We build rack servers whose two power supplies sit side by side at the back and share the load.
We need a 460 W hot-plug supply that a technician can change while its partner runs; 300,000 a year.

1. Input 100 to 240 V AC. Output 12 V at 460 W, plus 12 V standby at 2.5 A. Full output for 10 ms after the mains fails.
2. Case 86.4 mm wide, 38.5 high and 190.5 long. The bay is 87 x 39 mm. Over the first 32 mm, on the left 50 mm, its roof steps up to 42 mm. A roof key 4 mm wide, 5.5 long and 2.5 deep meets the case's rear edge, 13.2 mm from the left.
3. The bay's right wall has an edge to latch behind, 11.5 mm back from the case's front, with 3 mm of depth.
4. The rear plugs into our socket by a card edge: 83.5 mm wide, 1.6 thick, 11 beyond the case, underside 4 mm above the case's underside, 32 contacts a side at 2.54 mm.
5. Mains inlet to IEC 60320 C14, 10 A. Our data cord also needs four contacts at 2 mm pitch in the inlet's wall beside the earth pin, centred 10.9 mm behind its mouth.
6. Removal without tools, with at most 15 N on the release, and never with the cord plugged in.
7. It bears a pull of 100 N. Nothing stands more than 35 mm ahead of the case.
8. Air comes from inside the server at 40 °C and leaves at the aisle, at most 15 K warmer at full load on 100 V. A 12 mm test finger can't reach any dangerous moving part.
9. No rattle in height, and the case is earthed to the bay.
10. At most 1 kg.
11. Safety to IEC 62368-1, with at least 6.4 mm creepage from mains to output.

We have board assembly, presses, moulding, machining and finishing, and suppliers of castings, extrusions, wire forms, springs, die-cut sheet, rubber, cables, wound parts and catalogue components.

## Design

**What the numbers ask for**

The output is 460 / 12 = 38.3 A. I estimate a loss of 54 W at full load on 100 V mains, fan included. With a rise of 15 K that needs 54 / (1.13 x 1005 x 0.015) = 3.2 l/s of air at 40 °C. The mechanical cases are a 100 N pull, a thumb on the release and the insertion into the socket. The unit is live at one end and carries 38 A at the other, so the layout also has to keep mains and output apart.

**A 40 mm fan in a 38.5 mm case**

Inside 0.8 mm sheet the case is 36.9 mm high. A 36 mm fan would fit anywhere, but at equal speed flow goes with the cube of the size, so it moves about a quarter less. The bay's roof steps up at the front left, so a 40 x 40 x 28 fan goes there and the cover is cut open round it. Its top stands at 40.8 mm, under the 42 mm roof.

The fan fills the full height, so the main board can only start behind it. The fan's panel therefore stands 5 mm ahead of the inlet's panel. The fan ends at y = 24.6 and the board begins at 25.

The inlet takes the right side. Lying flat, its 31.4 mm bezel would fill nearly all of the 32.8 mm beside the fan's panel and leave no place for a latch. Turned on its side it is 24.4 mm wide.

**A latch that the cord blocks**

A pivoted lever would need a pin and a return spring. One strip of half-hard stainless, 15 x 0.8 mm, does the work of all three. It is riveted inside the right wall, and two ramped catches stand 2.3 mm out through slots. The thumb pushes a pad at its front end to the left.

From root to pad the free length is 64.5 mm, so the stiffness is 3 x 193,000 x 0.64 / 64.5³ = 1.4 N/mm. Drawing the catches flush takes about 5.8 mm at the pad, or 8 N. A 1.5° set, which presses the leaf on the wall, adds about 3 N. A 1.0 mm strip would be 1.95 times as stiff and need about 21 N, over the limit.

The edge of a notch in the inlet's panel stops the strip after 4.4 mm. The root then sees about 14 x 64.5 / 1.6 = 560 MPa, which is why the strip is half hard. Across the first rivet's hole it is 14 x 67 / 1.32 = 710 MPa, barely under half-hard 304's yield of about 760.

The strip is cranked so that the pad's inner face lies 9.8 mm from the inlet's axis. A fitted plug stands in its way, so there is no separate interlock.

**Pulling on thin sheet**

The handle is a U of glass-filled nylon across the fan, 27.5 mm deep. Screws alone would put the whole pull on a few threads in thin sheet. Instead both feet hook behind the fan's panel: the handle goes in 3 mm to the left and slides right, and one M2.5 screw keeps it there.

With half the pull, the left hook's 2.2 x 11 mm neck sees 50 x 2 / 8.9 + 50 / 24 = 13 MPa. The right hook's neck is only 2.1 x 4.4 mm and shares its half with the screw; alone it would see 50 x 2.3 / 3.2 + 50 / 9.2 = 41 MPa. The bar, taken as simply supported, sees 100 x 44.6 / 4 / 27 = 41 MPa. Pockets on both sides of a 1.5 mm web keep the walls even for moulding.

**Two folded pieces of steel**

A plastic case would neither screen the switching stages nor carry the earth, so base and cover are zinc-coated steel, each from a progressive die. That asks for one thickness, an inside radius of 0.8 mm and reliefs beside the bends. Threads sit in drawn collars, which give 1.7 mm of thread where the sheet alone gives 0.8.

Six flush screws hold the cover. Its left wall has screws only at the ends, 174 mm apart, so five lanced hooks slide behind the base's lip between them.

Two stainless spring clips under the cover push their humps through slots to 40.5 mm. The 39 mm roof presses them down by 1.5 mm, which takes up the play and earths the case.

**Heat on both sides of the barrier**

Mains parts and output parts each get their own extruded aluminium sink, 31.5 mm apart end to end. The primary sink carries two diode pairs, the boost diode and three switches: 8.4 + 1.8 + 5.7 + 5.0 = 21 W. A copper plate and a soft insulating pad also lead its heat into the cover. The pad is 3 mm thick and squeezed by 0.4.

Air enters through 46 square holes in the rear wall, about 1140 mm² in all, against about 720 mm² in the fan's annulus. It runs along the sinks to the fan.

The bulk capacitor, 25 x 45 mm, can't stand in the 32 mm above the board, so it lies down, bedded in silicone. Polycarbonate film lines the base and the cover.

**Guard and inlet**

Two wire rings on two V-shaped legs cover the fan, held by the fan's own screws. The widest gap over the blades is 15 − 8.2 − 1 = 5.8 mm; inside the inner ring there is only the hub.

The inlet body is moulded over three brass blades, and a small block with four gilt contacts is welded into its side wall. The body slides down into a slot in the panel, and the cover's front lip traps it.

**What is bought**

The fan, wound parts, semiconductors, capacitors, fuse, lamp, screws, rivets and standoffs are catalogue parts or wound to order. The boards are etched, with gilt, bevelled fingers on the main board. The fingers' lengths are to be staged in the copper, so that the return touches first.

**Order of assembly**

1. Mould the pad on the latch strip, rivet the strip into the base, and weld the clips into the cover.
2. Screw the power devices to their sinks and the copper plate onto the primary one; solder the sinks, the wound parts and the control board to the main board.
3. Lay in the liner, slide in the board and screw it down.
4. Drop in the inlet and connect the earth.
5. Fit lamp, fan and guard, and wrap the thin leads.
6. Lay on the gap pad, put on the cover and screw it down.
7. Hook in the handle and drive its screw.

**Check against the brief**

1. Output and standby: to be tested. Load sharing and a change beside the running partner: not shown; the circuit has to be worked out. Hold-up: to be tested. From 400 V, 10 ms at about 520 W, with standby and losses, takes the 270 uF capacitor to 348 V, or about 334 V if it is 20 % low, and the half bridge must still regulate there.
2. Case and bay: met, 86.4 x 38.5 x 190.5 mm. The key's notch is 5.5 x 6 x 3 mm. The fan ends 29.6 mm back and 43.8 mm from the left, under the roof's step.
3. Latch edge: met; the catches' square faces stand 12 mm back, 0.5 mm behind the edge, and reach 2.3 mm out, of which 1.7 mm still engages with the unit at the far side of its bay.
4. Card edge: outline met, 83.5 x 1.6 mm, 11 mm out, underside at 4 mm. The 32 contacts a side (31 x 2.54 = 78.7 mm) fit, but aren't in the model yet.
5. Inlet and data contacts: to be tested. Recess and blades have the standard's sizes, but the data contacts stand 0.2 mm inside the recess's outline, so a gauge must show that every plug passes.
6. Release: about 11 N by sums, to be tested. The cord's block is to be tested too. With a plug body only 16 mm wide the pad can still move 1.8 mm, and sideways play in the bay uses up more of the catch. This is the weak spot of having no separate interlock. Then 2.3 − 0.6 − 0.7 = 1.0 mm still holds; if it slips, the pad must stand closer.
7. Pull: hook and bar see 41 MPa, against about 100 for moist PA6-GF30; the hook's 0.3 mm corner, an off-centre pull and the whole path through the panel are to be worked out and tested. Reach: met, 27.5 mm.
8. Air: to be tested. The fan moves 9.4 l/s in free air, so about a third must remain against the packed inside. Finger: met, 5.8 mm, with the blades 11 mm behind.
9. Rattle and earth: to be tested; by sums each clip presses with about 1 N. Sideways play of 0.6 mm remains.
10. Mass: about 850 g by estimate; not shown until the boards' small parts, which the model lacks, are added up.
11. Safety: to be tested. The copper has to keep 7 mm between mains and output.

The latch strip works at a high stress at its stop, the price of a single piece. That stays open: a shallower notch must lower it, and the catches need only 3.1 mm there. The protection's trip points are still sums and need measuring.

design.py (build123d, millimetres) builds the pieces and their assembly, and ends with product, the parts list, where each made piece names the folder of its shop programs. Its other words: bodies: what moves as one, the first standing still; joins: how the copies of a body hold; joints: a tree, each at 0 in the pose drawn; stops: copies that meet at the end of a range; cables: drawn only; order: each copy with the way it comes from, and how far; show: about six seconds of the product at work; part_of: the larger machine; limbs: a latch, tab or flap that bends as part of its piece; yearly: how many are made in a year; spec: the ratings, loads, sizes and flows of such a product; tools: tool points with their payload. Part 1 of 2:

FILE: design.py
"""460 W hot-plug server power supply. The inlet's panel is y = 0, and the card edge points to +y."""
from math import atan, degrees, radians, sin, sqrt

from build123d import *


W, H, LENGTH = 86.4, 38.5, 190.5
T, R = 0.8, 0.8  # sheet, inside radius
B = T + R
STEP, STEP_X = 5, 53.6  # the fan's panel stands ahead of the inlet's
REAR = LENGTH - STEP
EAVE = H - T
RELIEF, LAP = 1.2, 0.04  # notch beside a bend; play between lapped sheets
RIM_W, RIM_GAP, LOBE_R = 3.2, (23, 45.5), 3.5
TOP_SCREWS = [(81.2, 5.5), (81.2, 83), (81.2, 180), (48.6, 0)]
SIDE_SCREWS = [(6, 12), (180, 12)]  # y, z in the left wall
LIP_H, TAB_W = 4, 9  # left lip of the base
LANCES, LANCE_W, LANCE_L, LANCE_ROOT = range(35, 152, 29), 4, 5.5, 7  # hooks of the cover, which slide over that lip
LANCE_H = 2 * T + 0.1  # their step: wall, lip and play
COLLAR_H, HEAD_D, HEAD_H = 0.9, 5.5, 0.55
PANEL_TOP, PANEL_RIVETS = 33.2, [(5.5, 6.5), (5.5, 31)]
RIVET_D, RIVET_SINK = 2.5, 0.5
LABEL, LABEL_DEPTH = (4, 67, 75, 165), 0.3
KEY_X, KEY_W, KEY_DEPTH = 13.2, 5.5, 6
VENT, VENT_PITCH, VENT_COUNT, VENT_AT = 5, 6.2, (12, 4), (39.5, 23)
GRID_FOOT, CHANNEL, CHANNEL_X = 7.5, 4, (3, 77.4)  # the rear wall's lower edge is folded to a channel
CLIP_T, CLIP_W, CLIP_PITCH, CLIP_SLOT = 0.3, 4.6, 18.8, (32.4, 41)
CLIP_PATH = [(33, 0.4), (36.3, 3), (40.5, 0), (63, 0)]  # tip, hump, and a long leaf welded at its end

# Fan 40, guard and lamp
FAN, FAN_L, FAN_HOLES, FAN_BORE, FAN_HUB, FAN_FLANGE = 40, 28, 32, 38, 23, 4
SPACER_D, SPACER_T = 6.3, R  # spacers keep the fan's edge out of the floor's bend
FAN_X, FAN_Y, FAN_Z = 23.8, T - STEP + SPACER_T, T + FAN / 2
WINDOW_W, WINDOW_H, EAR_GAP = 38.2, 24, 21.6
FAN_HOLE_D, FAN_SCREW_D, FAN_SCREW_L, PAD_D, PAD_T = 3.4, 4, 13, 8, 1.5
WIRE, RING_OUT, RING_IN, EYE_R, VEE_R = 1, 15, 8.2, 2.6, 4
LAMP_X, LAMP_Z, LAMP_HOLE, LAMP_BEZEL = 47.7, 30.4, 6.5, 8.2

# Handle
HANDLE_Z, REACH, BAR_H, BAR_W, ARM_W, HANDLE_R, HANDLE_WALL = 18.8, 27.5, 5, 6, 9, 13, 1.5
HANDLE_RIBS_X, HANDLE_RIBS_Y = (13.5, 22.3, 31.1, 39.9), (-10, -18)
CHEEK_W, CHEEK_L, CHEEK_H, FOOT_T, FOOT_DROP = 2.4, 11, 11, 2.5, 9.2
HOOKS = [(0, 2.2, 3.7, CHEEK_H), (47.6, 49.7, 51.9, 4.4)]  # neck from and to, tip, height: each foot hooks behind the panel
HOOK_T, HOOK_GAP, HOOK_R, HOOK_SLIDE = 2.4, T - 0.03, 0.3, 3
HANDLE_SCREW = (49, 12.8)
DRAFT = 1

# Inlet, IEC 60320 C14
INLET_X, INLET_Z = 66.6, 19.6
RECESS_W, RECESS_H, RECESS_DEPTH, RECESS_CHAMFER = 16.3, 24.25, 17, 4.8
BEZEL_W, BEZEL_H, BEZEL_T, INLET_WALL, INLET_FLOOR = 24.4, 31.4, 2.5, 1.5, 2.5
BLADE_W, BLADE_T, BLADE_PITCH, EARTH_OFFSET, BLADE_L, EARTH_LEAD = 4, 2, 14, 4, 12, 3
BLADE_TAIL, TAIL_W, SHRINK_T, SHRINK_L = 8.5, 5.6, 0.5, 8
SEAT_W, SEAT_H, FLOOR_Y = RECESS_W + 2 * INLET_WALL + 0.5, RECESS_H + 2 * INLET_WALL + 0.35, RECESS_DEPTH - BEZEL_T
DATA_Y, DATA_L, DATA_H, DATA_PITCH, DATA_T, DATA_LEAD_IN = 8.4, 10.4, 9.6, 2, 0.8, 3

# Latch
LATCH_Z, LATCH_W, LATCH_END, LATCH_FRONT, CRANK_R = 19, 15, 67, -12, 1.2
LATCH_CRANK = 7.5  # the pad stands close beside a C13 plug's body, which blocks its stroke
LATCH_RIVETS = [(46.5, 21.5), (61.5, 18.5)]
LATCH_SET, LATCH_SET_Y = 1.5, 42  # a kink, in degrees, that presses the leaf on the wall when the rivets pull it flat
CATCH_Y, CATCH_L, CATCH_OUT, LATCH_NOTCH = 7, 9.5, 2.3, 5.2
TONGUE_W, TONGUE_L = 11, 13
GRIP_T, GRIP_H, GRIP_L, GRIP_RIBS, GRIP_PITCH, GRIP_FLARE = 4.2, 17, 17, 9, 1.6, 3

# Inside
BOARD_T, BOARD_Z, BOARD_X, BOARD_Y = 1.6, 4, (3, 83.4), 25
EDGE_W, EDGE_OUT, FINGERS, FINGER_PITCH = 83.5, 11, 32, 2.54
DECK = BOARD_Z + BOARD_T
BOARD_SCREWS = [(x, y) for y in (29.5, 177) for x in (9, 73.5)]
STANDOFF_D, BOARD_FOOT, BED = 4.2, (35, 92), 0.5
EARTH_STUD, EARTH_D, EARTH_H, EARTH_POST_D, LUG_TURN = (50, 18), 3.5, 6, 5.4, 20
CARD_X, CARD_Y, CARD_L, CARD_H, CARD_Z = 4.2, 75, 100, 26, DECK + 2.5
PITCH, HEADER_RISE = 2.54, 2.5
SOCKETS, SOCKET_Z = {"Lamp": (94, 2, PITCH, 0), "Data": (85.5, 4, 1, 2.9), "Fan": (76, 4, 1, 2.9)}, 22.3  # middle, pins, pitch, height
SOCKET_LEAD = 0.8  # the thickest lead that a JST SH plug takes
HEADERS = {"J2": (104.5, 7), "J3": (159, 10)}  # middle, pins in each of two rows
HEADER_NETS = {"J2": "PGND PGND VBULK VTRIP VLINE RETURN GATE_1 RELAY ITANK HOT PGND DRIVE_A PVCC DRIVE_B",
               "J3": "TEMP STANDBY GND GATE_4 GND GATE_5 GND SCL PSON SDA IMON A2 PSOK A1 ALERT A0 GATE_6 FILTERED +12V METERED"}
CAN_D, CAN_L, CAN_X = 25, 45, 68.5
SLEEVE_W, SLEEVE_H, SLEEVE_Y = 5.2, 4, (28, 138)
SLEEVES = [(CARD_X + BOARD_T + SLEEVE_W / 2, CARD_Z + CARD_H), (CAN_X, DECK + BED + CAN_D + SLEEVE_H / 2)]  # the fan's on the control board, the other on the bulk capacitor
LINER_T, LINER_R, LINER_X, LINER_Y = 0.4, 0.6, (2.5, 85.2), (25, 173.5)
FLAP_X, FLAP_L, FLAP_DROP = (11.5, 58), 35, 5  # the lid liner's flap, and its slope in degrees
WEB, FIN_L, FIN_T, FIN_PITCH, DEVICE_Z = 5, 8, 1.6, 5.5, 15.5
SINK_X, SINK_Y, SINK_L, SINK_H, SINK_TOP = 41, 72, 76, 27.2, 3
COOLER_X, COOLER_Y, COOLER_L = 43, 155.5, 28
PIN_D, KNURL_D, PIN_IN, PIN_END = 2, 2.06, 5, 3.5
PLATE_W, PLATE_L, PLATE_T, PLATE_Y, PLATE_SCREWS, GAP_PAD_T = 22, 36, 2, 90, 14, 3
PLATE_X = SINK_X - WEB / 2
TO220_TAB, LEAD_X, LEAD_CRANK, LEAD_OUT = 2.7, 3.4, 3.4, 1.2
TO220_PINS = [(LEAD_X, -PITCH), (LEAD_X + LEAD_CRANK, 0), (LEAD_X, PITCH)]


def rows(xs, ys):
    return [(x, y) for y in ys for x in xs]


WINDINGS = sorted(rows((-7.5, 7.5), (-3.5, 3.5)))

# Large parts of the main board: piece, place, turn, pin diameter, pins
PARTS = {
    "F1": ("Fuse", (52.5, 38.3), 0, 0.8, [(0, 0), (6, 0)]),
    "L1": ("Filter choke", (64.5, 53), 0, 0.9, WINDINGS),
    "L2": ("Filter choke", (64.5, 73), 0, 0.9, WINDINGS),
    "L3": ("Boost choke", (18.5, 50), 90, 1.0, [(-6, -5), (6, 5)]),
    "L4": ("Resonant choke", (20, 101), 90, 0.9, rows((-6, 6), (0,))),
    "L5": ("Output choke", (21, 157), 0, 2.4, rows((-2.5, 2.5), (-3.5, 3.5))),
    "T1": ("Main transformer", (28.5, 126), 0, 2.0, rows((-10, 10), (-12,)) + rows((-13, -9, -1.5, 2.5, 9, 13), (12,))),
    "T2": ("Standby transformer", (73, 158), 0, 0.7, rows((-7.5, -2.5, 2.5, 7.5), (-6,)) + rows((-5, 5), (6,))),
    "T3": ("Gate transformer", (50, 116), 0, 0.6, rows((-2.5, 2.5), (-5, 0, 5))),
    "C1": ("Bulk capacitor", (CAN_X, 129), 0, 1.0, rows((-5, 5), (0,))),
    "D1": ("Upper diode pair", (SINK_X, 66), 0, 0.8, TO220_PINS),  # the mains bridge is two pairs
    "D9": ("Lower diode pair", (SINK_X, 78), 0, 0.8, TO220_PINS),
    "D2": ("Boost diode", (SINK_X, 53), 0, 0.8, TO220_PINS[::2]),
    "Q1": ("Boost switch", (SINK_X, 41), 0, 0.8, TO220_PINS),
    "Q2": ("Switch", (SINK_X, 91), 0, 0.8, TO220_PINS),
    "Q3": ("Switch", (SINK_X, 103), 0, 0.8, TO220_PINS),
    "Q4": ("Rectifier", (COOLER_X, COOLER_Y - 6.5), 180, 0.8, TO220_PINS),
    "Q5": ("Rectifier", (COOLER_X, COOLER_Y + 6.5), 180, 0.8, TO220_PINS),
}
MAINS_AT, MAINS_PITCH, MAINS_H = (55.5, 30.5), 7.92, 16.5  # a JST VH header, with its plug
MAINS_PADS = [(MAINS_AT[0] + way * MAINS_PITCH / 2, MAINS_AT[1]) for way in (-1, 1)]
SINK_DEVICES, COOLER_DEVICES = ("Q1", "D2", "D1", "D9", "Q2", "Q3"), ("Q4", "Q5")
SINK_PINS = [(x, y + way * (length / 2 - PIN_END)) for x, y, length in ((PLATE_X, SINK_Y, SINK_L), (COOLER_X + WEB / 2, COOLER_Y, COOLER_L)) for way in (-1, 1)]

X, Y, Z = Vector(1, 0, 0), Vector(0, 1, 0), Vector(0, 0, 1)
CUT = Mode.SUBTRACT
FAN_SCREWS = [(FAN_X + x, FAN_Z + z) for x, z in rows(*[(-FAN_HOLES / 2, FAN_HOLES / 2)] * 2)]
CLIPS = [FAN_X + way * CLIP_PITCH / 2 for way in (-1, 1)]
# Line, neutral, earth. By IEC 60320 line is on the left with earth up, and so the lower blade here
BLADES = [(EARTH_OFFSET / 2, FLOOR_Y, -BLADE_PITCH / 2), (EARTH_OFFSET / 2, FLOOR_Y, BLADE_PITCH / 2), (-EARTH_OFFSET / 2, FLOOR_Y, 0)]
HOOK_WINDOWS = [(HANDLE_Z - high / 2 - 0.2, HANDLE_Z + high / 2 + 0.2) for *_, high in HOOKS]
CONTACTS = [(0, 0, (k - 1.5) * DATA_PITCH) for k in range(4)]
DATA_AT = (-RECESS_W / 2 - 0.1, DATA_Y, 0)
GRIP_AT = (T / 2 - LATCH_CRANK, LATCH_FRONT, 0)


def level(z):
    return Plane.XY.offset(z)


def front(y):
    return Plane.XZ.offset(-y)


def side(x):
    return Plane.YZ.offset(x)


def span(x0, y0, x1, y1, r=0, mode=Mode.ADD):
    """A rectangle by two corners, in the open sketch."""
    with Locations(((x0 + x1) / 2, (y0 + y1) / 2)):
        if r:
            RectangleRounded(abs(x1 - x0), abs(y1 - y0), r, mode=mode)
        else:
            Rectangle(abs(x1 - x0), abs(y1 - y0), mode=mode)


def discs(places, d, mode=Mode.ADD):
    with Locations(*places):
        Circle(d / 2, mode=mode)


def fold(corner, run, u, v, t=T, r=R):
    """The bend along an outside corner of sheet, whose two legs leave along u and v."""
    with BuildPart() as bend:
        with BuildSketch(Plane(Vector(corner) + (u + v) * (r + t), x_dir=-u, z_dir=u.cross(v))):
            Circle(r + t)
            Circle(r, mode=CUT)
            Rectangle(r + t, r + t, align=Align.MIN, mode=Mode.INTERSECT)
        extrude(amount=run.length, dir=run.normalized())
    return bend.part


def seat(at, out):
    """The place of a screw, rivet or form on a face that looks along out."""
    return Plane(at, z_dir=out).location


# Drawn and tapped collars of the base (outside face, thread), and its flush rivets
COLLARS = [((x, y, EAVE), Z, 3) for x, y in TOP_SCREWS] + [((T, y, z), -X, 3) for y, z in SIDE_SCREWS] + [((HANDLE_SCREW[0], -STEP, HANDLE_SCREW[1]), -Y, 2.5)]
WALL_RIVETS = [((W, y, z), X) for y, z in PANEL_RIVETS + LATCH_RIVETS]
CASE_SCREWS = [((x, y, H), Z) for x, y in TOP_SCREWS] + [((0, y, z), -X) for y, z in SIDE_SCREWS]


def countersinks(seats, d, depth):
    with Locations(*[seat(*s) for s in seats]):
        CounterSinkHole(d / 2 - depth, d / 2, depth=T, counter_sink_angle=90)


def make_base():
    post, jamb, sill = W - T - LAP - B, INLET_X - SEAT_W / 2, INLET_Z - SEAT_H / 2
    ear, tab_x = FAN_X + FAN / 2, TOP_SCREWS[3][0]
    z0, z1 = B + RELIEF, EAVE - B - RELIEF
    latch = (LATCH_Z - LATCH_W / 2 - 0.5, LATCH_Z + LATCH_W / 2 + 0.5)
    hook, slot = HOOK_WINDOWS
    with BuildPart() as base:
        with BuildSketch():  # floor
            span(T + B, B, W - B, REAR)
            span(T + B, B - STEP, STEP_X - B, B)
            discs(BOARD_SCREWS, STANDOFF_D, CUT)
            discs([EARTH_STUD], EARTH_POST_D, CUT)
        extrude(amount=T)
        with BuildSketch(side(W - T)):  # right wall, with the slots of the catches
            span(0, B, REAR, EAVE - B)
            span(RIM_GAP[0] + RELIEF, B, RIM_GAP[1] - RELIEF, EAVE)
            span(REAR - T - LAP, GRID_FOOT + T, REAR, H, mode=CUT)  # the rear wall bears on this edge
            with Locations(*[(CATCH_Y + CATCH_L / 2, LATCH_Z + way * (LATCH_W - B) / 2) for way in (-1, 1)]):
                RectangleRounded(CATCH_L + 1, B + 1, 0.4, mode=CUT)
        extrude(amount=T)
        add(fold((W, B, 0), Y * (REAR - B), -X, Z))
        for y0, y1 in ((B, RIM_GAP[0]), (RIM_GAP[1], REAR - B)):  # its rim, with a lobe for each screw
            add(fold((W, y0, EAVE), Y * (y1 - y0), -X, -Z))
            with BuildSketch(level(EAVE - T)):
                span(W - RIM_W, y0, W - B, y1)
                for x, y in [s for s in TOP_SCREWS[:3] if y0 < s[1] < y1]:
                    discs([(x, y)], 2 * LOBE_R)
                    span(x, y - LOBE_R, W - B, y + LOBE_R)
            extrude(amount=T)
        with BuildSketch(side(T)):  # left lip
            span(B, B, REAR, LIP_H)
            y, z = SIDE_SCREWS[1]
            discs([(y, z)], TAB_W)
            span(y - TAB_W / 2, B, y + TAB_W / 2, z)
        extrude(amount=T)
        add(fold((T, B, 0), Y * (REAR - B), X, Z))
        with BuildSketch(front(T - STEP)):  # fan panel: two cheeks with four ears
            span(T + B, B, STEP_X - B, EAVE - B)
            span(FAN_X - FAN / 2, FAN_Z, ear, FAN_Z + FAN / 2 - 0.3, 2)
            span(ear, EAVE - B - RELIEF, tab_x - LOBE_R + 0.1, H, 0.5, CUT)
            with Locations((FAN_X, FAN_Z)):
                RectangleRounded(WINDOW_W, WINDOW_H, 3.5, mode=CUT)
                Rectangle(EAR_GAP, 2 * FAN, mode=CUT)
            fillet([v for v in vertices() if abs(abs(v.X - FAN_X) - EAR_GAP / 2) < 0.01 and abs(v.Y - FAN_Z) < WINDOW_H / 2 + 1], 3.5)
            discs(FAN_SCREWS, FAN_SCREW_D + 0.3, CUT)
            span(HOOKS[1][0] - HOOK_SLIDE - 0.1, slot[0], HOOKS[1][1] + 0.3, slot[1], 0.4, CUT)
            discs([(LAMP_X, LAMP_Z)], LAMP_HOLE, CUT)
        extrude(amount=T)
        for x0, x1 in ((T + B, FAN_X - EAR_GAP / 2), (FAN_X + EAR_GAP / 2, STEP_X - B)):
            add(fold((x0, -STEP, 0), X * (x1 - x0), Y, Z))
        with BuildSketch(level(EAVE - T)):  # screw tab over the lamp
            discs(TOP_SCREWS[3:], 2 * (STEP_X - B - tab_x))
            span(2 * tab_x - STEP_X + B, B - STEP, STEP_X - B, 0)
        extrude(amount=T)
        add(fold((STEP_X - B, -STEP, EAVE), X * 2 * (tab_x - STEP_X + B), Y, -Z))
        with BuildSketch(side(T)):  # left flange, with a window for the handle's hook
            span(B - STEP, LIP_H + RELIEF, SIDE_SCREWS[0][0] + TAB_W / 2, z1)
            span(-STEP, hook[0], B + HOOK_T - STEP, hook[1], 0.4, CUT)
        extrude(amount=T)
        for low, high in ((LIP_H + RELIEF, hook[0]), (hook[1], z1)):
            add(fold((T, -STEP, low), Z * (high - low), X, Y))
        with BuildSketch(level(z0)):  # the step back to the inlet's left jamb
            span(STEP_X - T, B - STEP, STEP_X, -R)
            span(STEP_X + R, 0, jamb, T)
        extrude(amount=z1 - z0)
        add(fold((STEP_X, -STEP, z0), Z * (z1 - z0), -X, Y))
        add(fold((STEP_X - T, T, z0), Z * (z1 - z0), X, -Y))
        with BuildSketch(front(T)):  # inlet panel, notched for the latch
            span(jamb + 0.2, B, post, sill)
            span(jamb + SEAT_W, B, post, PANEL_TOP)
            span(W - T - LATCH_NOTCH, latch[0], W, latch[1], 0.5, CUT)
        extrude(amount=T)
        add(fold((jamb + 0.2, 0, 0), X * (post - jamb - 0.2), Y, Z))
        for (y, z), (low, high) in zip(PANEL_RIVETS, ((z0, latch[0]), (latch[1], PANEL_TOP))):  # its lugs, riveted to the wall
            add(fold((post + B, 0, low), Z * (high - low), -X, Y))
            with BuildSketch(side(post + R)):
                span(B, low, y, high)
                discs([(y, z)], 2 * LOBE_R)
                discs([(y, z)], RIVET_D + 0.1, CUT)
            extrude(amount=T)
        countersinks(WALL_RIVETS, RIVET_D + 0.1 + 2 * RIVET_SINK, RIVET_SINK)
        for at, out, thread in COLLARS:
            with Locations(seat(at, -out)):
                Cylinder((thread + T) / 2, T + COLLAR_H, align=(Align.CENTER, Align.CENTER, Align.MIN))
                Cylinder(thread / 2, T + COLLAR_H, align=(Align.CENTER, Align.CENTER, Align.MIN), mode=CUT)
    return base.part


def make_cover():
    jamb = INLET_X - SEAT_W / 2 + 0.2
    with BuildPart() as cover:
        with BuildSketch(level(EAVE)):  # top, open round the fan
            span(B, B, W, REAR - B)
            span(B, -STEP, STEP_X, B)
            span(FAN_X - FAN / 2 - 0.3, -2 * STEP, FAN_X + FAN / 2 + 0.3, FAN_Y + FAN_L + 0.4, 0.5, CUT)
            for x in CLIPS:
                span(x - CLIP_W / 2 - 0.4, CLIP_SLOT[0], x + CLIP_W / 2 + 0.4, CLIP_SLOT[1], 0.4, CUT)
        extrude(amount=T)
        with BuildSketch(side(0)):  # left wall, notched for the handle's hook and for the rear wall
            span(-STEP, 0.3, REAR, H - B)
            span(-2 * STEP, HOOK_WINDOWS[0][0], B + HOOK_T - STEP, HOOK_WINDOWS[0][1], 0.4, CUT)
            span(REAR - T - LAP, GRID_FOOT + T, REAR, H, mode=CUT)
            for y in LANCES:
                span(y - LANCE_W / 2, LANCE_ROOT - LANCE_L, y + LANCE_W / 2, LANCE_ROOT, mode=CUT)
        extrude(amount=T)
        with BuildSketch(*[front(y) for y in LANCES]):
            knee, tip, skew = LANCE_ROOT - LANCE_H, LANCE_ROOT - LANCE_L + LANCE_H * (sqrt(2) - 1), T / 2 * (sqrt(2) - 1)
            Polygon((0, LANCE_ROOT + skew), (0, LANCE_ROOT - skew), (LANCE_H, knee - skew), (LANCE_H, tip), (LANCE_H + T, tip), (LANCE_H + T, knee + skew), (T, LANCE_ROOT + skew), align=None)
        extrude(amount=LANCE_W / 2, both=True)
        add(fold((0, -STEP, H), Y * (LENGTH - B), X, -Z))
        with BuildSketch(front(T)):  # the lip that traps the inlet
            span(jamb, INLET_Z + SEAT_H / 2, W - T - 0.1, H - B)
        extrude(amount=T)
        add(fold((jamb, 0, H), X * (W - T - 0.1 - jamb), Y, -Z))
        with BuildSketch(front(REAR)):  # air inlet
            span(0, GRID_FOOT + B, W, H - B)
            with Locations(VENT_AT):
                vents = [p.position for p in GridLocations(VENT_PITCH, VENT_PITCH, *VENT_COUNT).local_locations]
            with Locations(*[p for p in vents if abs(p.X - KEY_X) > VENT_PITCH or p.Y < H - KEY_DEPTH - 1]):
                RectangleRounded(VENT, VENT, 0.4, mode=CUT)
        extrude(amount=T)
        add(fold((B + RELIEF, REAR, H), X * (W - B - RELIEF), -Y, -Z))
        with BuildSketch(side(CHANNEL_X[0])):  # the channel at its foot
            span(REAR - CHANNEL + B, GRID_FOOT, REAR - B, GRID_FOOT + T)
            span(REAR - CHANNEL, GRID_FOOT + B, REAR - CHANNEL + T, GRID_FOOT + CHANNEL)
        extrude(amount=CHANNEL_X[1] - CHANNEL_X[0])
        for y, inward in ((REAR, -Y), (REAR - CHANNEL, Y)):
            add(fold((CHANNEL_X[0], y, GRID_FOOT), X * (CHANNEL_X[1] - CHANNEL_X[0]), inward, Z))
        with Locations((KEY_X, REAR, H)):  # keying notch
            Box(KEY_W, 2 * KEY_DEPTH, KEY_DEPTH, mode=CUT)
        for z, mode in ((EAVE, Mode.ADD), (H, CUT)):  # the label's recess
            with BuildSketch(level(z)):
                span(*LABEL, 2)
            extrude(amount=-LABEL_DEPTH, taper=45, mode=mode)
        countersinks(CASE_SCREWS, HEAD_D, HEAD_H)
    return cover.part

def make_clip():
    with BuildPart() as clip:
        with BuildSketch(side(0)):
            with BuildLine():
                FilletPolyline(*CLIP_PATH, radius=0.8)
                offset(amount=CLIP_T, side=Side.RIGHT)
            make_face()
        extrude(amount=CLIP_W / 2, both=True)
    return clip.part


def make_latch_strip():
    half, crank = LATCH_W / 2, CRANK_R + T
    with BuildPart() as strip:
        with BuildSketch(side(-T)):  # leaf
            span(LATCH_FRONT + crank, -half, LATCH_END, half)
            chamfer(vertices().group_by(Axis.X)[-1], 1.5)
            for way in (-1, 1):
                span(CATCH_Y, way * (half - B), CATCH_Y + CATCH_L, way * LATCH_W, mode=CUT)
                for y in (CATCH_Y - RELIEF, CATCH_Y + CATCH_L):
                    span(y, way * (half - B - T), y + RELIEF, way * LATCH_W, 0.5, CUT)
            discs([(y, z - LATCH_Z) for y, z in LATCH_RIVETS], RIVET_D + 0.1, CUT)
        extrude(amount=T)
        for way in (-1, 1):  # catches: square toward the aisle, a ramp toward the bay
            add(fold((-T, CATCH_Y, way * half), Y * CATCH_L, X, Z * -way))
            with BuildSketch(level(way * (half - T / 2))):
                Polygon((R, CATCH_Y), (T + CATCH_OUT, CATCH_Y), (T + CATCH_OUT, CATCH_Y + 1.2), (R, CATCH_Y + CATCH_L), align=None)
            extrude(amount=T / 2, both=True)
        with BuildSketch():  # crank toward the inlet's mouth
            span(crank - LATCH_CRANK, LATCH_FRONT, -crank, LATCH_FRONT + T)
        extrude(amount=half, both=True)
        add(fold((0, LATCH_FRONT, -half), Z * LATCH_W, -X, Y, r=CRANK_R))
        add(fold((-LATCH_CRANK, LATCH_FRONT + T, -half), Z * LATCH_W, X, -Y, r=CRANK_R))
        with BuildSketch(side(-LATCH_CRANK)):  # tongue, with a hole that keys the pad
            y = LATCH_FRONT - CRANK_R
            Polygon((y, half), (y - 1, half), (y - 3, TONGUE_W / 2), (y - TONGUE_L, TONGUE_W / 2), (y - TONGUE_L, -TONGUE_W / 2), (y - 3, -TONGUE_W / 2), (y - 1, -half), (y, -half), align=None)
            discs([(y - 0.6 * TONGUE_L, 0)], 4, CUT)
        extrude(amount=T)
    return strip.part


def make_latch_pad():
    with BuildPart() as pad:
        with BuildSketch(side(0)):
            span(-GRIP_L, -GRIP_H / 2, T / 2, GRIP_H / 2, 1.8)
        extrude(amount=GRIP_T / 2, both=True, taper=DRAFT)
        fillet(edges().group_by(Axis.X)[0] + edges().group_by(Axis.X)[-1], 1)
        with BuildSketch(front(0)):  # the thumb's stop
            with BuildLine():
                arc = ThreePointArc((0.5, LATCH_W / 2), (GRIP_T / 2 + GRIP_FLARE, 0), (0.5, -LATCH_W / 2))
                Line(arc @ 1, arc @ 0)
            make_face()
        extrude(amount=2, taper=30)
        with BuildSketch(side(GRIP_T / 2)):  # ribs
            with Locations((-GRIP_L / 2 - 0.5, 0)), GridLocations(0, GRIP_PITCH, 1, GRIP_RIBS):
                Rectangle(GRIP_L - 5, 0.9)
        extrude(amount=0.35, taper=30)
        add(Pos(-Vector(GRIP_AT)) * make_latch_strip(), mode=CUT)
    return pad.part


def make_handle():
    inner, wall = STEP_X - ARM_W, HANDLE_WALL
    with BuildSketch() as plan:
        span(0, -REACH, STEP_X, 0)
        fillet(vertices().group_by(Axis.Y)[0], HANDLE_R)
        span(ARM_W, BAR_W - REACH, inner, REACH, HANDLE_R - BAR_W - 1, CUT)
    with BuildSketch() as pockets:
        add(offset(plan.sketch, -wall, mode=Mode.PRIVATE))
        span(0, -CHEEK_L - wall / 2, ARM_W, 0, mode=CUT)
        for x in HANDLE_RIBS_X:
            span(x - wall / 2, -REACH, x + wall / 2, 0, mode=CUT)
        for y in HANDLE_RIBS_Y:
            span(0, y - wall / 2, STEP_X, y + wall / 2, mode=CUT)
        offset(amount=-0.5)
        offset(amount=0.5)  # round corners
    with BuildPart() as handle:
        with BuildSketch():  # bar and arms
            add(plan.sketch)
            span(CHEEK_W, -FOOT_T - 1, 2 * ARM_W, 1, mode=CUT)
        extrude(amount=BAR_H / 2, both=True, taper=DRAFT)
        with BuildSketch():  # left foot, clear of the guard
            span(0, -CHEEK_L, CHEEK_W, 0)
            span(0, -FOOT_T, FAN_X - WINDOW_W / 2, 0)
        extrude(amount=CHEEK_H / 2, both=True, taper=DRAFT)
        for x0, x1, tip, high in HOOKS:  # with a lead-in
            with BuildSketch():
                Polygon((x0, -1), (tip - 0.5, -1), (tip - 0.5, HOOK_GAP), (tip, HOOK_GAP + 0.3), (tip, HOOK_GAP + HOOK_T), (x0, HOOK_GAP + HOOK_T), align=None)
                span(x1, -2, tip + 1, HOOK_GAP, HOOK_R, CUT)
            extrude(amount=high / 2, both=True, taper=DRAFT)
        with BuildSketch():  # right foot: a plate between two cheeks
            span(inner, -ARM_W, STEP_X, 0)
            span(inner + 1.7, -2 * ARM_W, STEP_X - 1.7, -FOOT_T, mode=CUT)
        extrude(amount=-FOOT_DROP, taper=DRAFT)
        with BuildSketch(level(wall / 2)):  # pockets, on both sides of a web
            add(pockets.sketch)
        extrude(amount=BAR_H, taper=-DRAFT, mode=CUT)
        with BuildSketch(level(-wall / 2)):
            add(pockets.sketch)
            span(inner, -CHEEK_L, STEP_X, 0, mode=CUT)
            span(CHEEK_W + 0.2, 0.8 - CHEEK_L, ARM_W - wall, -FOOT_T - 1 - wall)
        extrude(amount=-BAR_H, taper=-DRAFT, mode=CUT)
        with BuildSketch(front(0)):
            discs([(HANDLE_SCREW[0], HANDLE_SCREW[1] - HANDLE_Z)], 2.7)
        extrude(amount=FOOT_T + 0.1, mode=CUT)
    return handle.part


def recess(grow=0):
    """The outline of the C14 recess, on its side."""
    with BuildSketch() as outline:
        Rectangle(RECESS_W, RECESS_H)
        fillet(vertices().group_by(Axis.X)[-1], 2.5)
        chamfer(vertices().group_by(Axis.X)[0], RECESS_CHAMFER)
        if grow:
            offset(amount=grow)
    return outline.sketch


def make_blade(length=BLADE_L):
    half = [(BLADE_W / 2 - 0.8, -length), (BLADE_W / 2, 1.5 - length), (BLADE_W / 2, 0.2), (BLADE_W / 2 - 0.5, 1), (TAIL_W / 2, 2), (TAIL_W / 2, BLADE_TAIL)]
    with BuildPart() as blade:
        with BuildSketch():
            Polygon(*half, *[(-x, y) for x, y in reversed(half)], align=None)
            fillet(vertices().group_by(Axis.Y)[-1], 1.5)
            discs([(0, BLADE_TAIL - 3)], 1.8, CUT)
        extrude(amount=BLADE_T / 2, both=True)
    return blade.part


def make_earth_blade():
    return make_blade(BLADE_L + EARTH_LEAD)


def blades():
    return [Pos(at) * blade for at, blade in zip(BLADES, (make_blade(), make_blade(), make_earth_blade()))]


def make_inlet_body():
    with BuildPart() as body:
        with BuildSketch(front(0)):
            RectangleRounded(BEZEL_W, BEZEL_H, 1.8)
        extrude(amount=BEZEL_T, taper=DRAFT)
        fillet(edges().group_by(Axis.Y)[0], 0.5)
        with BuildSketch(front(0)):
            add(recess(INLET_WALL + 0.15))
        extrude(amount=-FLOOR_Y - INLET_FLOOR, taper=0.5)
        with BuildSketch(front(T + 0.15)):  # ribs behind the panel
            Rectangle(SEAT_W + 2, RECESS_H - 2 * RECESS_CHAMFER)
        extrude(amount=-INLET_WALL)
        with BuildSketch(front(-BEZEL_T)):
            add(recess(0.15))
        extrude(amount=-RECESS_DEPTH, taper=0.5, mode=CUT)
        with Locations(DATA_AT):  # window of the data block
            Box(4 * INLET_WALL, DATA_L, DATA_H, mode=CUT)
        add(blades(), mode=CUT)
    return body.part


def make_data_contact():
    tip, end = DATA_LEAD_IN - DATA_L / 2, DATA_L / 2 - 1
    with BuildPart() as contact:
        with BuildSketch():
            Polygon((0, tip), (0.3, tip + 1), (0.3, end), (-1.2, end), (-1.2, 1.5), (-6, 1.5), (-6, tip), align=None)
            discs([(-4.5, 0)], 1, CUT)
        extrude(amount=DATA_T / 2, both=True)
    return contact.part


def make_data_block():
    with BuildPart() as block:
        with BuildSketch(side(0)):
            Rectangle(DATA_L - 0.05, DATA_H - 0.05)
        extrude(amount=-INLET_WALL)
        with BuildSketch(side(-INLET_WALL)):  # flange
            RectangleRounded(DATA_L + 1.2, DATA_H + 2.4, 0.5)
        extrude(amount=-1)
        with BuildSketch(*[level(z) for _, _, z in CONTACTS]):  # a ramp between ribs leads to each contact
            Polygon((0, -DATA_L / 2), (0, DATA_LEAD_IN - DATA_L / 2), (-0.8, -DATA_L / 2), align=None)
        extrude(amount=0.6, both=True, mode=CUT)
        with Locations(*CONTACTS):
            add(make_data_contact(), mode=CUT)
    return block.part


def make_ring(r):
    with BuildPart() as ring:
        Torus(r, WIRE / 2, rotation=(90, 0, 0))
    return ring.part


def make_outer_ring():
    return make_ring(RING_OUT)


def make_inner_ring():
    return make_ring(RING_IN)


# Half of a guard leg from its tip, as straights and bends: along a diagonal, a kink, and an eye round the screw
KINK, EYE = 60, 270
LEG_STRAIGHT = FAN_HOLES / sqrt(2) - VEE_R - 2 * EYE_R * sin(radians(KINK))


def leg_path():
    with BuildLine() as path:
        tip = JernArc((VEE_R * (sqrt(2) - 1), 0), (0, 1), VEE_R, -45)
        run = PolarLine(tip @ 1, LEG_STRAIGHT, 45)
        kink = JernArc(run @ 1, run % 1, EYE_R, KINK)
        JernArc(kink @ 1, kink % 1, EYE_R, -EYE)
        mirror(about=Plane.XZ)
    return path.wire()


def make_guard_leg():
    path = leg_path()
    with BuildPart() as leg:
        with BuildSketch(Plane(path @ 0, z_dir=path % 0)):
            Circle(WIRE / 2)
        sweep(path=path)
    return leg.part


def make_fan_pad():
    with BuildPart() as pad:
        with BuildSketch():
            Circle(PAD_D / 2)
            Circle(FAN_SCREW_D / 2 + 0.15, mode=CUT)
        extrude(amount=PAD_T)
    return pad.part


def make_liner():
    (x0, x1), (y0, y1), b = LINER_X, LINER_Y, LINER_T + LINER_R
    with BuildPart() as liner:
        with BuildSketch(level(T)):
            span(x0 + b, y0, x1 - b, y1)
            for x, y in BOARD_SCREWS[:2]:
                span(x - 3, y0 - 3, x + 3, y + 3, 2.5, CUT)
        extrude(amount=LINER_T)
        for x, inward, start, top in ((x0, X, y0, EAVE - 1), (x1, -X, LATCH_END + 3, 32)):  # the right wall begins behind the latch
            with BuildSketch(side(x)):
                span(start, T + b, y1, top)
            extrude(amount=LINER_T, dir=inward)
            add(fold((x, start, T), Y * (y1 - start), inward, Z, LINER_T, LINER_R))
    return liner.part


def make_lid_liner():
    """Stuck under the label's recess. Its flap slopes down between the clips and the live sink, so that the clips can give."""
    crease = LABEL[1] - 1
    with BuildPart() as liner:
        with BuildSketch():
            span(LINER_X[0] + 1, crease, TOP_SCREWS[0][0] - LOBE_R - 1, LINER_Y[1], 2)
            with Locations((PLATE_X, PLATE_Y)):  # open for the gap pad
                RectangleRounded(PLATE_W + 5, PLATE_L + 5, 2, mode=CUT)
        extrude(amount=LINER_T)
        with BuildSketch(side(FLAP_X[0])):
            with BuildLine():
                arc = JernArc((crease, 0), (-1, 0), 5 * LINER_T, FLAP_DROP)
                PolarLine(arc @ 1, FLAP_L, 180 + FLAP_DROP)
                offset(amount=LINER_T, side=Side.RIGHT)
            make_face()
        extrude(amount=FLAP_X[1] - FLAP_X[0])
    return liner.part


def sink_section(fins, top=False):
    """An extruded web with fins behind it; the devices lie on x = 0."""
    with BuildSketch() as section:
        heights = [DEVICE_Z + (k - 2.5) * FIN_PITCH for k in range(fins)]
        span(-WEB, 0, 0, SINK_H if top else heights[-1] + FIN_T / 2)
        for z in heights:
            span(-WEB - FIN_L, z - FIN_T / 2, -1, z + FIN_T / 2)
        if top:
            span(-WEB - FIN_L, SINK_H - SINK_TOP, FIN_L, SINK_H)
        fillet(vertices(), 0.4)
    return section.sketch


def sink_holes(length, devices, middle, screws=()):
    """Place, way, diameter, depth and thread of each hole in a sink."""
    return ([((0, PARTS[ref][1][1] - middle, DEVICE_Z), -X, 3, WEB, True) for ref in devices]
            + [((-WEB / 2, way * (length / 2 - PIN_END), 0), Z, PIN_D, PIN_IN + 1, False) for way in (-1, 1)]
            + [((-WEB / 2, y - middle, SINK_H), -Z, 3, 7, True) for y in screws])


PLATE_HOLES = [PLATE_Y - PLATE_SCREWS / 2, PLATE_Y + PLATE_SCREWS / 2]
SINK_HOLES, COOLER_HOLES = sink_holes(SINK_L, SINK_DEVICES, SINK_Y, PLATE_HOLES), sink_holes(COOLER_L, COOLER_DEVICES, COOLER_Y)


def make_sink(section, length, holes):
    with BuildPart() as sink:
        with BuildSketch(front(0)):
            add(section)
        extrude(amount=length / 2, both=True)
        for at, way, d, depth, _ in holes:
            with Locations(seat(at, -way)):
                Cylinder(d / 2, depth, align=(Align.CENTER, Align.CENTER, Align.MAX), mode=CUT)
    return sink.part


def make_primary_sink():
    return make_sink(sink_section(4, top=True), SINK_L, SINK_HOLES)


def make_secondary_sink():
    return make_sink(sink_section(5), COOLER_L, COOLER_HOLES)


def make_heat_plate():
    with BuildPart() as plate:
        with BuildSketch():
            RectangleRounded(PLATE_W, PLATE_L, 2)
        extrude(amount=PLATE_T)
        with Locations(*[(0, y - PLATE_Y, PLATE_T) for y in PLATE_HOLES]):
            CounterSinkHole(1.7, HEAD_D / 2, counter_sink_angle=90)
    return plate.part


def make_gap_pad():
    with BuildPart() as pad:
        with BuildSketch():
            RectangleRounded(PLATE_W + 4, PLATE_L + 4, 2)
        extrude(amount=GAP_PAD_T)
    return pad.part


def part_place(ref):
    return Location((*PARTS[ref][1], DECK), (0, 0, PARTS[ref][2]))


def part_pins(ref):
    return [tuple((part_place(ref) * Pos(pin)).position)[:2] for pin in PARTS[ref][4]]


def header_pins(ref):
    """Each pin of a pin row: its y, its x in the main board and its height in the control board."""
    middle, count = HEADERS[ref]
    return [(middle + (k - (count - 1) / 2) * PITCH, CARD_X + BOARD_T + (row + 0.5) * PITCH, HEADER_RISE + row * PITCH) for k in range(count) for row in (0, 1)]


def socket_pins(name):
    middle, count, pitch, _ = SOCKETS[name]
    return [(middle + (k - (count - 1) / 2) * pitch, SOCKET_Z) for k in range(count)]


def main_outline():
    (x0, x1), e0, e1, tip = BOARD_X, (W - EDGE_W) / 2, (W + EDGE_W) / 2, REAR + EDGE_OUT
    return [(x0, BOARD_Y), (x1, BOARD_Y), (x1, REAR + 0.5), (e1, REAR + 2), (e1, tip - 1), (e1 - 1, tip), (e0 + 1, tip), (e0, tip - 1), (e0, REAR + 2), (x0, REAR + 0.5)]


def make_main_board():
    with BuildPart() as board:
        with BuildSketch():
            Polygon(*main_outline(), align=None)
            discs(BOARD_SCREWS, 3.2, CUT)
            discs(SINK_PINS, PIN_D + 0.3, CUT)
            discs(MAINS_PADS, 1.7, CUT)
            discs([(x, y) for ref in HEADERS for y, x, _ in header_pins(ref)], 1, CUT)
            for ref, (_, _, _, d, _) in PARTS.items():
                discs(part_pins(ref), d + 0.3, CUT)
        extrude(amount=BOARD_T)
    return board.part


def make_control_board():
    with BuildPart() as board:
        with BuildSketch():
            span(0, 0, CARD_L, CARD_H)
            discs([(y - CARD_Y, z) for ref in HEADERS for y, _, z in header_pins(ref)] + socket_pins("Lamp"), 1, CUT)
        extrude(amount=BOARD_T)
    return board.part


# Bought parts


def turned(*profile):
    with BuildPart() as part:
        with BuildSketch(Plane.XZ):
            Polygon(*profile, align=None)
        revolve()
    return part.part


def make_screw(d, length, head_d, head_h, flat=False, point=0.35):
    """A cross-recess screw, with a pan head or an undercut countersunk one."""
    top = 0 if flat else head_h
    with BuildPart() as screw:
        with BuildSketch(Plane.XZ):
            Polygon((0, -length), (d / 2 - min(point, d / 2 - 0.3), -length), (d / 2, point - length), (d / 2, 0), (0, 0), align=None)
            if flat:
                Polygon((0, -head_h), (head_d / 2 - head_h, -head_h), (head_d / 2, 0), (0, 0), align=None)
            else:
                span(0, 0, head_d / 2, head_h)
                fillet(vertices().group_by(Axis.Y)[-1].sort_by(Axis.X)[-1], 0.6 * head_h)
        revolve()
        for turn in (0, 90):
            with BuildSketch(Plane.XZ.rotated((0, 0, turn))):
                Polygon((-0.5 * d, top), (-0.15 * d, top - 0.5 * d), (0.15 * d, top - 0.5 * d), (0.5 * d, top), align=None)
            extrude(amount=0.11 * d, both=True, mode=CUT)
    return screw.part


def make_rivet(d, grip):
    """A countersunk tubular rivet, as set."""
    r = d / 2
    return turned((r - 0.4, -grip - 0.4), (r + 0.7, -grip - 0.4), (r + 0.7, -grip), (r, -grip), (r, -RIVET_SINK - 0.05), (r + RIVET_SINK + 0.05, 0), (r, 0), (r - 0.4, -0.4))


def make_tube(inside, outside, height):
    return turned((inside / 2, 0), (outside / 2, 0), (outside / 2, height), (inside / 2, height))


def make_standoff(thread, hole, height):
    """A self-clinching standoff; its hexagon head and groove, sunk in the sheet, are a tight band."""
    return turned((thread / 2, 0), (hole / 2 + 0.02, 0), (hole / 2 + 0.02, T), (hole / 2, T), (hole / 2, height), (thread / 2, height))


def make_fan_frame():
    corners = rows(*[(-FAN_HOLES / 2, FAN_HOLES / 2)] * 2)
    with BuildPart() as frame:
        with BuildSketch(front(0), front(FAN_L - FAN_FLANGE)):
            RectangleRounded(FAN, FAN, 3.5)
        extrude(amount=-FAN_FLANGE)
        with BuildSketch(front(0)):
            Circle(FAN / 2 - 0.1)
            discs(corners, 7.6)
        extrude(amount=-FAN_L)
        with BuildSketch(front(0)):  # bore, screw holes and the channel of the leads
            Circle(FAN_BORE / 2)
            discs(corners, FAN_HOLE_D)
            span(-FAN / 2, 8, -17.8, 12.2)
        extrude(amount=-FAN_L, mode=CUT)
        with BuildSketch(front(0)):
            span(-FAN / 2, 8, -14, 12.2)
        extrude(amount=-2, mode=CUT)
        with BuildSketch(front(0.3)):
            Circle(FAN_HUB / 2)
        extrude(amount=-5)
        fillet(edges().filter_by(GeomType.CIRCLE).filter_by(lambda e: abs(e.radius - FAN_HUB / 2) < 0.01).sort_by(Axis.Y)[0], 1)
        with BuildSketch(front(2)):  # stator vanes
            with PolarLocations(14.6, 7, start_angle=-2):
                Rectangle(10.4, 0.8, rotation=28)
            Circle(FAN / 2 - 0.5, mode=Mode.INTERSECT)
        extrude(amount=-3.3)
        with BuildSketch(front(5)):  # bearing tube
            Circle(4)
        extrude(amount=-15)
    return frame.part


def make_fan_rotor():
    with BuildPart() as blade:
        with BuildSketch(side(FAN_HUB / 2 - 3)):
            Rectangle(17, 1, rotation=25)
        with BuildSketch(side(FAN_BORE / 2)):
            Rectangle(21, 0.8, rotation=45)
        loft()
        Cylinder(FAN_BORE / 2 - 0.6, FAN_L, rotation=(90, 0, 0), mode=Mode.INTERSECT)
    with BuildPart() as rotor:
        with BuildSketch(front(5.8)):
            Circle(FAN_HUB / 2)
        extrude(amount=-21)
        add([Pos(0, 17) * Rot(0, 72 * k, 0) * blade.part for k in range(5)])
        with BuildSketch(front(5.8)):
            Circle(4.05)
        extrude(amount=-14.3, mode=CUT)
    return rotor.part


def make_lamp():
    with BuildPart() as lamp:
        add(turned((0, 0), (2.9, 0), (2.9, 1), (2.5, 1), (2.5, 6.1), (0, 6.1)))
        with Locations((0, 0, 6.1)):
            Sphere(2.5)
        with GridLocations(PITCH, 0, 2, 1):
            Box(0.5, 0.5, 4, align=(Align.CENTER, Align.CENTER, Align.MAX))
    return lamp.part


def make_lamp_holder():
    """A clip with a barb behind the panel and a groove for the lamp's flange; its four slits are left out."""
    r = LAMP_HOLE / 2
    outside = [(r - 0.1, -6.3), (r + 0.1, -5.6), (r + 0.35, -T - 0.6), (r + 0.35, -T - 0.05), (r - 0.03, -T - 0.05), (r - 0.03, 0), (LAMP_BEZEL / 2, 0), (LAMP_BEZEL / 2, 0.5), (r + 0.1, 1)]
    return turned(*outside, (2.52, 1), (2.52, -4.6), (2.92, -4.6), (2.92, -5.62), (2.55, -5.62), (2.9, -6.3))

def make_sleeve():
    """The second insulation of the thin leads, where they pass the mains side: a split wrap that laps over itself."""
    top, wall = SLEEVE_H / 2, 0.3
    with BuildPart() as sleeve:
        with BuildSketch(front(SLEEVE_Y[1])):
            RectangleRounded(SLEEVE_W, SLEEVE_H, 0.8)
            span(-1.8, 0, 1.8, top + wall + 0.1)
            RectangleRounded(SLEEVE_W - 2 * wall, SLEEVE_H - 2 * wall, 0.5, mode=CUT)
            span(-2, top, 1.2, top + 0.1, mode=CUT)
            span(1, 0, 1.2, top, mode=CUT)
        extrude(amount=SLEEVE_Y[1] - SLEEVE_Y[0])
    return sleeve.part


def make_tail_sleeve():
    """Shrunk over a blade's tail and the lead that is hooked and soldered in its eye."""
    with BuildPart() as sleeve:
        with BuildSketch(front(INLET_FLOOR)):
            RectangleRounded(TAIL_W + 2 * SHRINK_T, BLADE_T + 2 * SHRINK_T, SHRINK_T)
            Rectangle(TAIL_W, BLADE_T, mode=CUT)
        extrude(amount=-SHRINK_L)
    return sleeve.part


def make_earth_lug():
    with BuildPart() as lug:
        with BuildSketch():
            Circle(3.3)
            span(0, -1.5, 9, 1.5)
            Circle(EARTH_D / 2 + 0.1, mode=CUT)
        extrude(amount=0.8)
        with BuildSketch(side(4.5)):
            discs([(0, 1.7)], 3.2)
            discs([(0, 1.7)], 1.8, CUT)
        extrude(amount=4.5)
    return lug.part


def leads(ref, top):
    """The pins of a large part, from under the board up into its body."""
    with BuildPart() as pins:
        with BuildSketch(level(-BOARD_T - LEAD_OUT)):
            discs(PARTS[ref][4], PARTS[ref][3])
        extrude(amount=BOARD_T + LEAD_OUT + top)
    return pins.part


def make_fuse(d=6, long=21):
    """A ceramic cartridge that stands upright in a sleeve, with its upper lead bent back to the board."""
    top, reach = long + 2, PARTS["F1"][4][1][0]
    with BuildPart() as fuse:
        with BuildSketch(level(1)):
            Circle(d / 2)
        extrude(amount=long)
        fillet(edges(), 0.8)
        add(leads("F1", top))
        with Locations((reach / 2, 0, top)):
            Cylinder(0.6, reach + 1.2, rotation=(0, 90, 0))
    return fuse.part


def make_choke(ref, outside, wide, turns):
    """A wound ring, upright on a header."""
    middle, core = outside / 2 + 0.5, outside / 4
    with BuildPart() as turn:
        with BuildSketch(Plane.XY):
            span(outside / 2 - core - 1, -wide / 2, outside / 2, wide / 2, 2)
        extrude(amount=outside / turns / 1.6, both=True)
    with BuildPart() as choke:
        Box(0.85 * outside, wide, 1.5, align=(Align.CENTER, Align.CENTER, Align.MIN))
        with BuildSketch(front(0)):
            discs([(0, middle)], outside - 2)
            discs([(0, middle)], outside - 2 * core, CUT)
        extrude(amount=wide / 2 - 1, both=True)
        add([Pos(0, 0, middle) * Rot(0, 90 + 360 * k / turns, 0) * turn.part for k in range(turns)])
        add(leads(ref, 1))
    return choke.part


def make_transformer(ref, wide, long, high):
    """A ferrite frame round a taped coil, on a bobbin with pins."""
    with BuildPart() as transformer:
        Box(wide, long, 2, align=(Align.CENTER, Align.CENTER, Align.MIN))
        with BuildSketch(front(0)):
            span(-wide / 2, 2, wide / 2, high)
            span(-0.4 * wide, 2 + 0.15 * high, 0.4 * wide, 0.85 * high, mode=CUT)
        extrude(amount=0.3 * long, both=True)
        with BuildSketch(level(2)):
            Circle(0.39 * min(wide, 1.2 * long))
        extrude(amount=0.85 * high - 2)
        add(leads(ref, 1))
    return transformer.part


def make_bulk_capacitor():
    middle = BED + CAN_D / 2
    with BuildPart() as can:
        with BuildSketch(front(-2)):
            discs([(0, middle)], CAN_D)
        extrude(amount=CAN_L)
        fillet(edges().filter_by(GeomType.CIRCLE), 1)
        with BuildSketch(front(0.6)):
            discs([(x, middle) for x, _ in PARTS["C1"][4]], 1.6)
        extrude(amount=3)
        add(leads("C1", middle))
    return can.part


def make_bedding(wide=14, long=30, high=2):
    """A bead of adhesive under the lying capacitor, whose leads alone wouldn't bear a knock."""
    with BuildPart() as bedding:
        with BuildSketch():
            span(-wide / 2, -10, wide / 2, -10 - long, 2)
        extrude(amount=high)
        add(make_bulk_capacitor(), mode=CUT)
    return bedding.part


def make_package(ref, wide=10.2, thick=4.7):
    """A fully insulated power package with formed leads; its back is x = 0."""
    with BuildPart() as package:
        with BuildSketch(side(0)):
            span(-wide / 2, 3, wide / 2, DEVICE_Z + 3.4)
            discs([(0, DEVICE_Z)], 3.2, CUT)
        extrude(amount=TO220_TAB)
        with BuildSketch(side(0)):
            span(-wide / 2, 3, wide / 2, DEVICE_Z - 3.4)
        extrude(amount=thick)
        add(leads(ref, 3.5))
        for x, y in [pin for pin in PARTS[ref][4] if pin[0] > thick]:
            with BuildSketch(level(3)):
                span(thick - 1, y - 0.5, x + 0.5, y + 0.5)
            extrude(amount=0.6)
    return package.part


def make_header(ref):
    """A right-angle pin row of two rows."""
    middle, count = HEADERS[ref]
    with BuildPart() as header:
        with BuildSketch():
            span(CARD_X + BOARD_T - PITCH, -count * PITCH / 2, CARD_X + BOARD_T + 2 * PITCH, count * PITCH / 2)
            span(0, -count * PITCH, CARD_X + BOARD_T, count * PITCH, mode=CUT)
        extrude(amount=CARD_Z - DECK + 0.5)
        for y, x, z in header_pins(ref):
            z += CARD_Z - DECK
            with BuildSketch(front(y - middle)):
                span(x - 0.32, -BOARD_T - LEAD_OUT, x + 0.32, z + 0.32)
                span(CARD_X - 0.8, z - 0.32, x, z + 0.32)
            extrude(amount=0.32, both=True)
    return header.part


if __name__ == "__main__":
    fan, inlet, latch = Pos(FAN_X, FAN_Y, FAN_Z), Pos(INLET_X, 0, INLET_Z), Pos(W - T, 0, LATCH_Z)
    leg_y = -STEP - PAD_T - WIRE / 2
    ring_at = Pos(FAN_X, leg_y + WIRE - 0.03, FAN_Z)
    clip, pad, leg, blade, contact = make_clip(), make_fan_pad(), make_guard_leg(), make_blade(), make_data_contact()
    fan_screw, flat_screw = make_screw(FAN_SCREW_D, FAN_SCREW_L, 6.2, 2.4, point=1), make_screw(3, 4, HEAD_D, HEAD_H, flat=True)
    board_screw, device_screw, plate_screw = make_screw(3, 5, 5.6, 2.4), make_screw(3, 8, 5.6, 2.4), make_screw(3, 8, HEAD_D, HEAD_H, flat=True)
    rivet, standoff = make_rivet(RIVET_D, 2 * T + LAP), make_standoff(3, STANDOFF_D, BOARD_Z)
    pin = turned((0, -BOARD_T - LEAD_OUT), (PIN_D / 2, -BOARD_T - LEAD_OUT), (PIN_D / 2, 0), (KNURL_D / 2, 0), (KNURL_D / 2, PIN_IN), (0, PIN_IN))
    filter_choke, switch, rectifier = make_choke("L1", 20, 10, 14), make_package("Q2"), make_package("Q4")
    spacer, sleeve, tail_sleeve = make_tube(FAN_SCREW_D + 0.2, SPACER_D, SPACER_T), make_sleeve(), make_tail_sleeve()
    assembly = Compound(children=[
        Location() * make_base(),  # Base-1
        Location() * make_cover(),  # Cover-1
        *[Pos(x, 0, EAVE) * clip for x in CLIPS],  # Clip
        *[seat(*s) * flat_screw for s in CASE_SCREWS],  # Case screw
        *[seat(*s) * rivet for s in WALL_RIVETS],  # Wall rivet
        latch * make_latch_strip(),  # Latch strip-1
        latch * Pos(GRIP_AT) * make_latch_pad(),  # Latch pad-1
        Pos(0, -STEP, HANDLE_Z) * make_handle(),  # Handle-1
        seat((HANDLE_SCREW[0], -STEP - FOOT_T, HANDLE_SCREW[1]), -Y) * make_screw(2.5, 5, 5, 2.1),  # Handle screw-1
        fan * make_fan_frame(),  # Fan frame-1
        fan * make_fan_rotor(),  # Fan rotor-1
        *[seat((x, FAN_Y, z), -Y) * spacer for x, z in FAN_SCREWS],  # Fan spacer
        *[seat((x, -STEP, z), -Y) * pad for x, z in FAN_SCREWS],  # Fan pad
        *[Location((FAN_X, leg_y, FAN_Z), (90, 0, turn)) * leg for turn in (0, 180)],  # Guard leg
        ring_at * make_outer_ring(),  # Outer ring-1
        ring_at * make_inner_ring(),  # Inner ring-1
        *[seat((x, leg_y - WIRE / 2, z), -Y) * fan_screw for x, z in FAN_SCREWS],  # Fan screw
        seat((LAMP_X, -STEP, LAMP_Z), -Y) * make_lamp_holder(),  # Lamp holder-1
        seat((LAMP_X, 5.6 - STEP, LAMP_Z), -Y) * make_lamp(),  # Lamp-1
        inlet * make_inlet_body(),  # Inlet body-1
        *[inlet * Pos(at) * blade for at in BLADES[:2]],  # Blade
        inlet * Pos(BLADES[2]) * make_earth_blade(),  # Earth blade-1
        *[inlet * Pos(at) * tail_sleeve for at in BLADES],  # Tail sleeve
        inlet * Pos(DATA_AT) * make_data_block(),  # Data block-1
        *[inlet * Pos(DATA_AT) * Pos(at) * contact for at in CONTACTS],  # Data contact
        *[Pos(at) * standoff for at in BOARD_SCREWS],  # Standoff
        *[Pos(*at, DECK) * board_screw for at in BOARD_SCREWS],  # Board screw
        Pos(EARTH_STUD) * make_standoff(EARTH_D, EARTH_POST_D, EARTH_H),  # Earth post-1
        Location((*EARTH_STUD, EARTH_H), (0, 0, LUG_TURN)) * make_earth_lug(),  # Earth lug-1
        Pos(*EARTH_STUD, EARTH_H + 0.8) * make_tube(3.7, 7, 0.5),  # Toothed washer-1
        Pos(*EARTH_STUD, EARTH_H + 1.3) * make_screw(EARTH_D, 6, 7, 2.6),  # Earth screw-1
        Pos(*BOARD_FOOT, BOARD_Z) * turned((0, -3), (4.2, -3), (5, 0), (0, 0)),  # Board foot-1
        *[Pos(x, 0, z) * sleeve for x, z in SLEEVES],  # Sleeve
        Location() * make_liner(),  # Liner-1
        Pos(0, 0, EAVE - LABEL_DEPTH - LINER_T) * make_lid_liner(),  # Lid liner-1
        Pos(0, 0, BOARD_Z) * make_main_board(),  # Main board-1
        Plane((CARD_X, CARD_Y, CARD_Z), x_dir=Y, z_dir=X).location * make_control_board(),  # Control board-1
        Pos(0, HEADERS["J2"][0], DECK) * make_header("J2"),  # Primary header-1
        Pos(0, HEADERS["J3"][0], DECK) * make_header("J3"),  # Secondary header-1
        Pos(SINK_X, SINK_Y, DECK) * make_primary_sink(),  # Primary sink-1
        Location((COOLER_X, COOLER_Y, DECK), (0, 0, 180)) * make_secondary_sink(),  # Secondary sink-1
        *[Pos(*at, DECK) * pin for at in SINK_PINS],  # Sink pin
        Pos(PLATE_X, PLATE_Y, DECK + SINK_H) * make_heat_plate(),  # Heat plate-1
        *[Pos(PLATE_X, y, DECK + SINK_H + PLATE_T) * plate_screw for y in PLATE_HOLES],  # Plate screw
